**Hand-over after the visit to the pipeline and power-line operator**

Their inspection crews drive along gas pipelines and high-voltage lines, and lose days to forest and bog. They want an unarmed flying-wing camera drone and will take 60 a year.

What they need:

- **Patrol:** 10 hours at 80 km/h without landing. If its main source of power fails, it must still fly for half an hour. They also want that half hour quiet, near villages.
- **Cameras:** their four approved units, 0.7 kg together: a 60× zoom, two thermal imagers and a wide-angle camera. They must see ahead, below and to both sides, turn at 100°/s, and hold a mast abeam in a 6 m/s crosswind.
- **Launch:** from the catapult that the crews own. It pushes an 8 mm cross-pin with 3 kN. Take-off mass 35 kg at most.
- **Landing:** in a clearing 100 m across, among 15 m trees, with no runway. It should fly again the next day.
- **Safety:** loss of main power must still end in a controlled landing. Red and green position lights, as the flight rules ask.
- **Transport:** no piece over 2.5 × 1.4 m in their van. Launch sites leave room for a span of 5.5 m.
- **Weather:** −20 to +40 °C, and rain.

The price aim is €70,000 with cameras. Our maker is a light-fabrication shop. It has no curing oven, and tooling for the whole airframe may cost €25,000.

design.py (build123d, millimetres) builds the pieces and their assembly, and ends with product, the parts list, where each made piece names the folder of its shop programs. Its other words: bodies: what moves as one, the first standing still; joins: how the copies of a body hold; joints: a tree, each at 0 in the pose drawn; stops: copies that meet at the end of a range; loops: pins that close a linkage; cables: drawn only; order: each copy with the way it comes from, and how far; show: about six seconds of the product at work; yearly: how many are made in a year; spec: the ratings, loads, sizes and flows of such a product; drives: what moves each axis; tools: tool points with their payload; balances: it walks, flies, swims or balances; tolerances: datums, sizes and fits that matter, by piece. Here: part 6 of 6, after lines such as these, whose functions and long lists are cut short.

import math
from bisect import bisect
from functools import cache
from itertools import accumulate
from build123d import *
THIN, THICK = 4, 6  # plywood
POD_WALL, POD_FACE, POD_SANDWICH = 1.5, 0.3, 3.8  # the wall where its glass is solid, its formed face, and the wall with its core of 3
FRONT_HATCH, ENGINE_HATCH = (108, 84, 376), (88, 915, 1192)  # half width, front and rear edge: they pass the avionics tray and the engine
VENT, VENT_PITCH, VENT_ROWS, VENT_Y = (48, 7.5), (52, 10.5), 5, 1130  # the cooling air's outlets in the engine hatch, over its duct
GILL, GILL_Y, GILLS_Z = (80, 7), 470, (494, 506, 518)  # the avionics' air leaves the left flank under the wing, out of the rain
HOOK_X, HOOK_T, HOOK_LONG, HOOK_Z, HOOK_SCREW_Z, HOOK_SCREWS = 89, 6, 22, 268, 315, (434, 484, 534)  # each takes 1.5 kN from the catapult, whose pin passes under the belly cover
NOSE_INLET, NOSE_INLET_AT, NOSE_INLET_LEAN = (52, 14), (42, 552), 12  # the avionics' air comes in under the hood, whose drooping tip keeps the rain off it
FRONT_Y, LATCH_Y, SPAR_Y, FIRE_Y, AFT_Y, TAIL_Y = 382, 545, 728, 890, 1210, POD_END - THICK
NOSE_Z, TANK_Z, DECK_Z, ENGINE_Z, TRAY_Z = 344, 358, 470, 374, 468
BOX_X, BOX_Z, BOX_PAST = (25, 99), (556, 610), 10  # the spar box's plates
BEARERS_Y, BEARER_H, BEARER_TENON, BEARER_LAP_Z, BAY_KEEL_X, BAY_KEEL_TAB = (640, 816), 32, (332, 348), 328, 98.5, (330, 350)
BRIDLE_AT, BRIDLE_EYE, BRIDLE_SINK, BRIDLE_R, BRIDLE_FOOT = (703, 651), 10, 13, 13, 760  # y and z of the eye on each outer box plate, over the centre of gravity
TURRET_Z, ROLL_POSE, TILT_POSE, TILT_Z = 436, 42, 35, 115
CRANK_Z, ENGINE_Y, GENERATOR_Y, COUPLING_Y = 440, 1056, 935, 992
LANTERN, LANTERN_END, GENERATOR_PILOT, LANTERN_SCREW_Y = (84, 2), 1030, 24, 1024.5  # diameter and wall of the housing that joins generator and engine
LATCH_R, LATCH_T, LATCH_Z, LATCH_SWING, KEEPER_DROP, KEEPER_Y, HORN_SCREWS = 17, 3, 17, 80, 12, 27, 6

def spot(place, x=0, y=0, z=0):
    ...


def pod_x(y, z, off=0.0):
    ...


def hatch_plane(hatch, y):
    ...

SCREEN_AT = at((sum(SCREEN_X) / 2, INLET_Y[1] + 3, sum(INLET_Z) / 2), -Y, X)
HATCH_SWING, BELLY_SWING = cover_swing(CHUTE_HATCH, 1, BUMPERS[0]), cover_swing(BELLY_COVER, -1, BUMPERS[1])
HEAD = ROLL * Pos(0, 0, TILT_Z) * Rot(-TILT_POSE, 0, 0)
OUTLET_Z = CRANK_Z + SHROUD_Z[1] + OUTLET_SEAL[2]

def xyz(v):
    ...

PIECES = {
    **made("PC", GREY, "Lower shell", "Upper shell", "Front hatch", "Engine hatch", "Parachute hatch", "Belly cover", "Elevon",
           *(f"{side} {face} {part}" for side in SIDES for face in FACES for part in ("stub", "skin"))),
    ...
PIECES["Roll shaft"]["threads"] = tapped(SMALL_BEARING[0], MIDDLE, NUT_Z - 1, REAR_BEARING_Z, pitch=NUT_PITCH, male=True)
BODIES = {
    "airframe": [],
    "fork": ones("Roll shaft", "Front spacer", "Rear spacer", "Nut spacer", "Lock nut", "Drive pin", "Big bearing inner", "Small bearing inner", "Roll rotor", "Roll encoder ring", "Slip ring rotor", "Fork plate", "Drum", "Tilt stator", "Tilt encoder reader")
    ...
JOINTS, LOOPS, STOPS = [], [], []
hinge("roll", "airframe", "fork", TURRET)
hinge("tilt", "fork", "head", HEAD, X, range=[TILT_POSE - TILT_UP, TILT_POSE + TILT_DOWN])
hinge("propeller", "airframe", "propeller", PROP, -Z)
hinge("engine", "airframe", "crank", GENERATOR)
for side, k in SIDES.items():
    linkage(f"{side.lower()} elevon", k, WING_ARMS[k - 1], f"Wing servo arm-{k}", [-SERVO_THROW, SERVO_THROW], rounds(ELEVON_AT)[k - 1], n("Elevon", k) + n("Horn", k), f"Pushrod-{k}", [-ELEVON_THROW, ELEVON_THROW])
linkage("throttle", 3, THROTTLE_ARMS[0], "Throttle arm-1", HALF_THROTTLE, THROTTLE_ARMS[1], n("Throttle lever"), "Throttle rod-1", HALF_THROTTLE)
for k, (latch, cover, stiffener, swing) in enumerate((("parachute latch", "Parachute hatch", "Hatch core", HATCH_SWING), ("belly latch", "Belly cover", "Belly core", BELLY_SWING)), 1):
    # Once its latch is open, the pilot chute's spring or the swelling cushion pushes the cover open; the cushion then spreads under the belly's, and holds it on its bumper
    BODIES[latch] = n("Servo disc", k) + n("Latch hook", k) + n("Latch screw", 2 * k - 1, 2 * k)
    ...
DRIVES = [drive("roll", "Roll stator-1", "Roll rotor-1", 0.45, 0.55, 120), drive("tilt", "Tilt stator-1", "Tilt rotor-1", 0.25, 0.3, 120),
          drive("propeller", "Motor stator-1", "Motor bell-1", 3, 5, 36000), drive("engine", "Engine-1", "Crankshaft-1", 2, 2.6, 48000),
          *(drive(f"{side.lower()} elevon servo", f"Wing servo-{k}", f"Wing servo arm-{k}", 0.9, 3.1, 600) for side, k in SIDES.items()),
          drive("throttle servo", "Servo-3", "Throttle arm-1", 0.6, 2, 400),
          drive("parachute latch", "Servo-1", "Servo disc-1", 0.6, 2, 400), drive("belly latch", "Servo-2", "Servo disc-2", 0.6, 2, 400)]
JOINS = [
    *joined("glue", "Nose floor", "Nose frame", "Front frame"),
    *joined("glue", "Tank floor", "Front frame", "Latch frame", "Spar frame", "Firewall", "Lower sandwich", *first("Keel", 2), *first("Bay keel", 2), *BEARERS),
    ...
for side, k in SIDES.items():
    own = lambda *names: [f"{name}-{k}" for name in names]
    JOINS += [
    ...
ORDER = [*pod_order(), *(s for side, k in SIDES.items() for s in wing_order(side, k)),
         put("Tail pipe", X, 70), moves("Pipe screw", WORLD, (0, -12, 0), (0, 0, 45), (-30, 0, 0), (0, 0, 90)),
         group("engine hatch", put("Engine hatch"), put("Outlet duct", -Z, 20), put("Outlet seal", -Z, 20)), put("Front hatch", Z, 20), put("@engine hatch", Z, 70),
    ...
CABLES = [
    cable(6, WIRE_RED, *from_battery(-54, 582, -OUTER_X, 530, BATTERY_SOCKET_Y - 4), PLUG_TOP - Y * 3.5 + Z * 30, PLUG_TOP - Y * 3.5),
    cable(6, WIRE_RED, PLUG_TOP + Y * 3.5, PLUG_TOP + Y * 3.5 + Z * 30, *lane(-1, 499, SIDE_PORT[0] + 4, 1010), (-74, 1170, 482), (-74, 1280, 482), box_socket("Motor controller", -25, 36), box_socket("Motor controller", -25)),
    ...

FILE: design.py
product = {
    "name": "Hybrid flying-wing observation drone", "yearly": 60, "balances": True,
    "pieces": PIECES, "bodies": BODIES, "joins": JOINS, "joints": JOINTS, "loops": LOOPS, "stops": STOPS, "drives": DRIVES, "cables": CABLES, "order": ORDER,
    "tolerances": {"together": [["Trunnion", "Optical frame"]]},
    "tools": [{"on": "Head front-1", "at": xyz(spot(HEAD)), "payload_kg": 0}],
    "show": [{"move": {"propeller": 1080, "engine": 1440, "throttle servo": 30, "roll": -ROLL_POSE, "tilt": 70}, "seconds": 1.5, "steady": True},
             {"move": {"propeller": 2160, "engine": 2880, "left elevon servo": 21, "right elevon servo": 21, "roll": 30, "tilt": 110}, "seconds": 1.5, "steady": True},
             {"move": {"propeller": 3240, "engine": 4320, "left elevon servo": -21, "right elevon servo": -21, "roll": -110, "tilt": 60}, "seconds": 1.5, "steady": True},
             {"move": {"throttle servo": -30, "left elevon servo": 0, "right elevon servo": 0, "roll": -ROLL_POSE, "tilt": TILT_POSE, "parachute latch": LATCH_SWING}, "seconds": 0.8},
             {"move": {"parachute hatch": HATCH_SWING, "belly latch": LATCH_SWING}, "seconds": 1}, {"move": {"belly cover": BELLY_SWING}, "seconds": 0.7}],
    "spec": {"grams": 29000,
             "size": [5000, None, None], "volts": 44, "hot": {"Engine-1": 170, "Silencer-1": 300},  # the engine's figure is its cylinder's
             "loads": [{"on": "Launch hook-1", "newtons": 1500, "way": [0, -1, 0], "at": [HOOK_X, LATCH_Y - HOOK_LONG / 2, HOOK_Z]}, {"joint": "left elevon", "newton_metres": 0.9},
                       {"on": "Outer box plate-1", "newtons": 2000, "way": [0, 0.92, 0.39], "at": [BOX_X[1], *BRIDLE_AT]},
                       {"on": "Floor bearer-1", "newtons": 1070, "way": [0, 0, 1], "at": [0, BEARERS_Y[0] + THICK / 2, TANK_Z - BEARER_H]}],
             # The engine's air on its way to the fan and from the shroud (between these it passes the fins' gaps of 2.8), then the avionics' air
             "flows": [{"of": "air", "in": xyz(spot(SCREEN_AT, z=8)), "out": [0, LANTERN_END - 2, CRANK_Z - 22], "bore": 8},
                       {"of": "air", "in": [0, ENGINE_Y + 85, OUTLET_Z - 12], "out": xyz(spot(hatch_plane(ENGINE_HATCH, VENT_Y), VENT_PITCH[0] / 2, 0, -4)), "bore": 6},
                       {"of": "air", "in": [NOSE_INLET_AT[0], THICK / 2, NOSE_INLET_AT[1]], "out": [pod_x(GILL_Y, GILLS_Z[1], -POD_WALL), GILL_Y, GILLS_Z[1]], "bore": 5}]}}
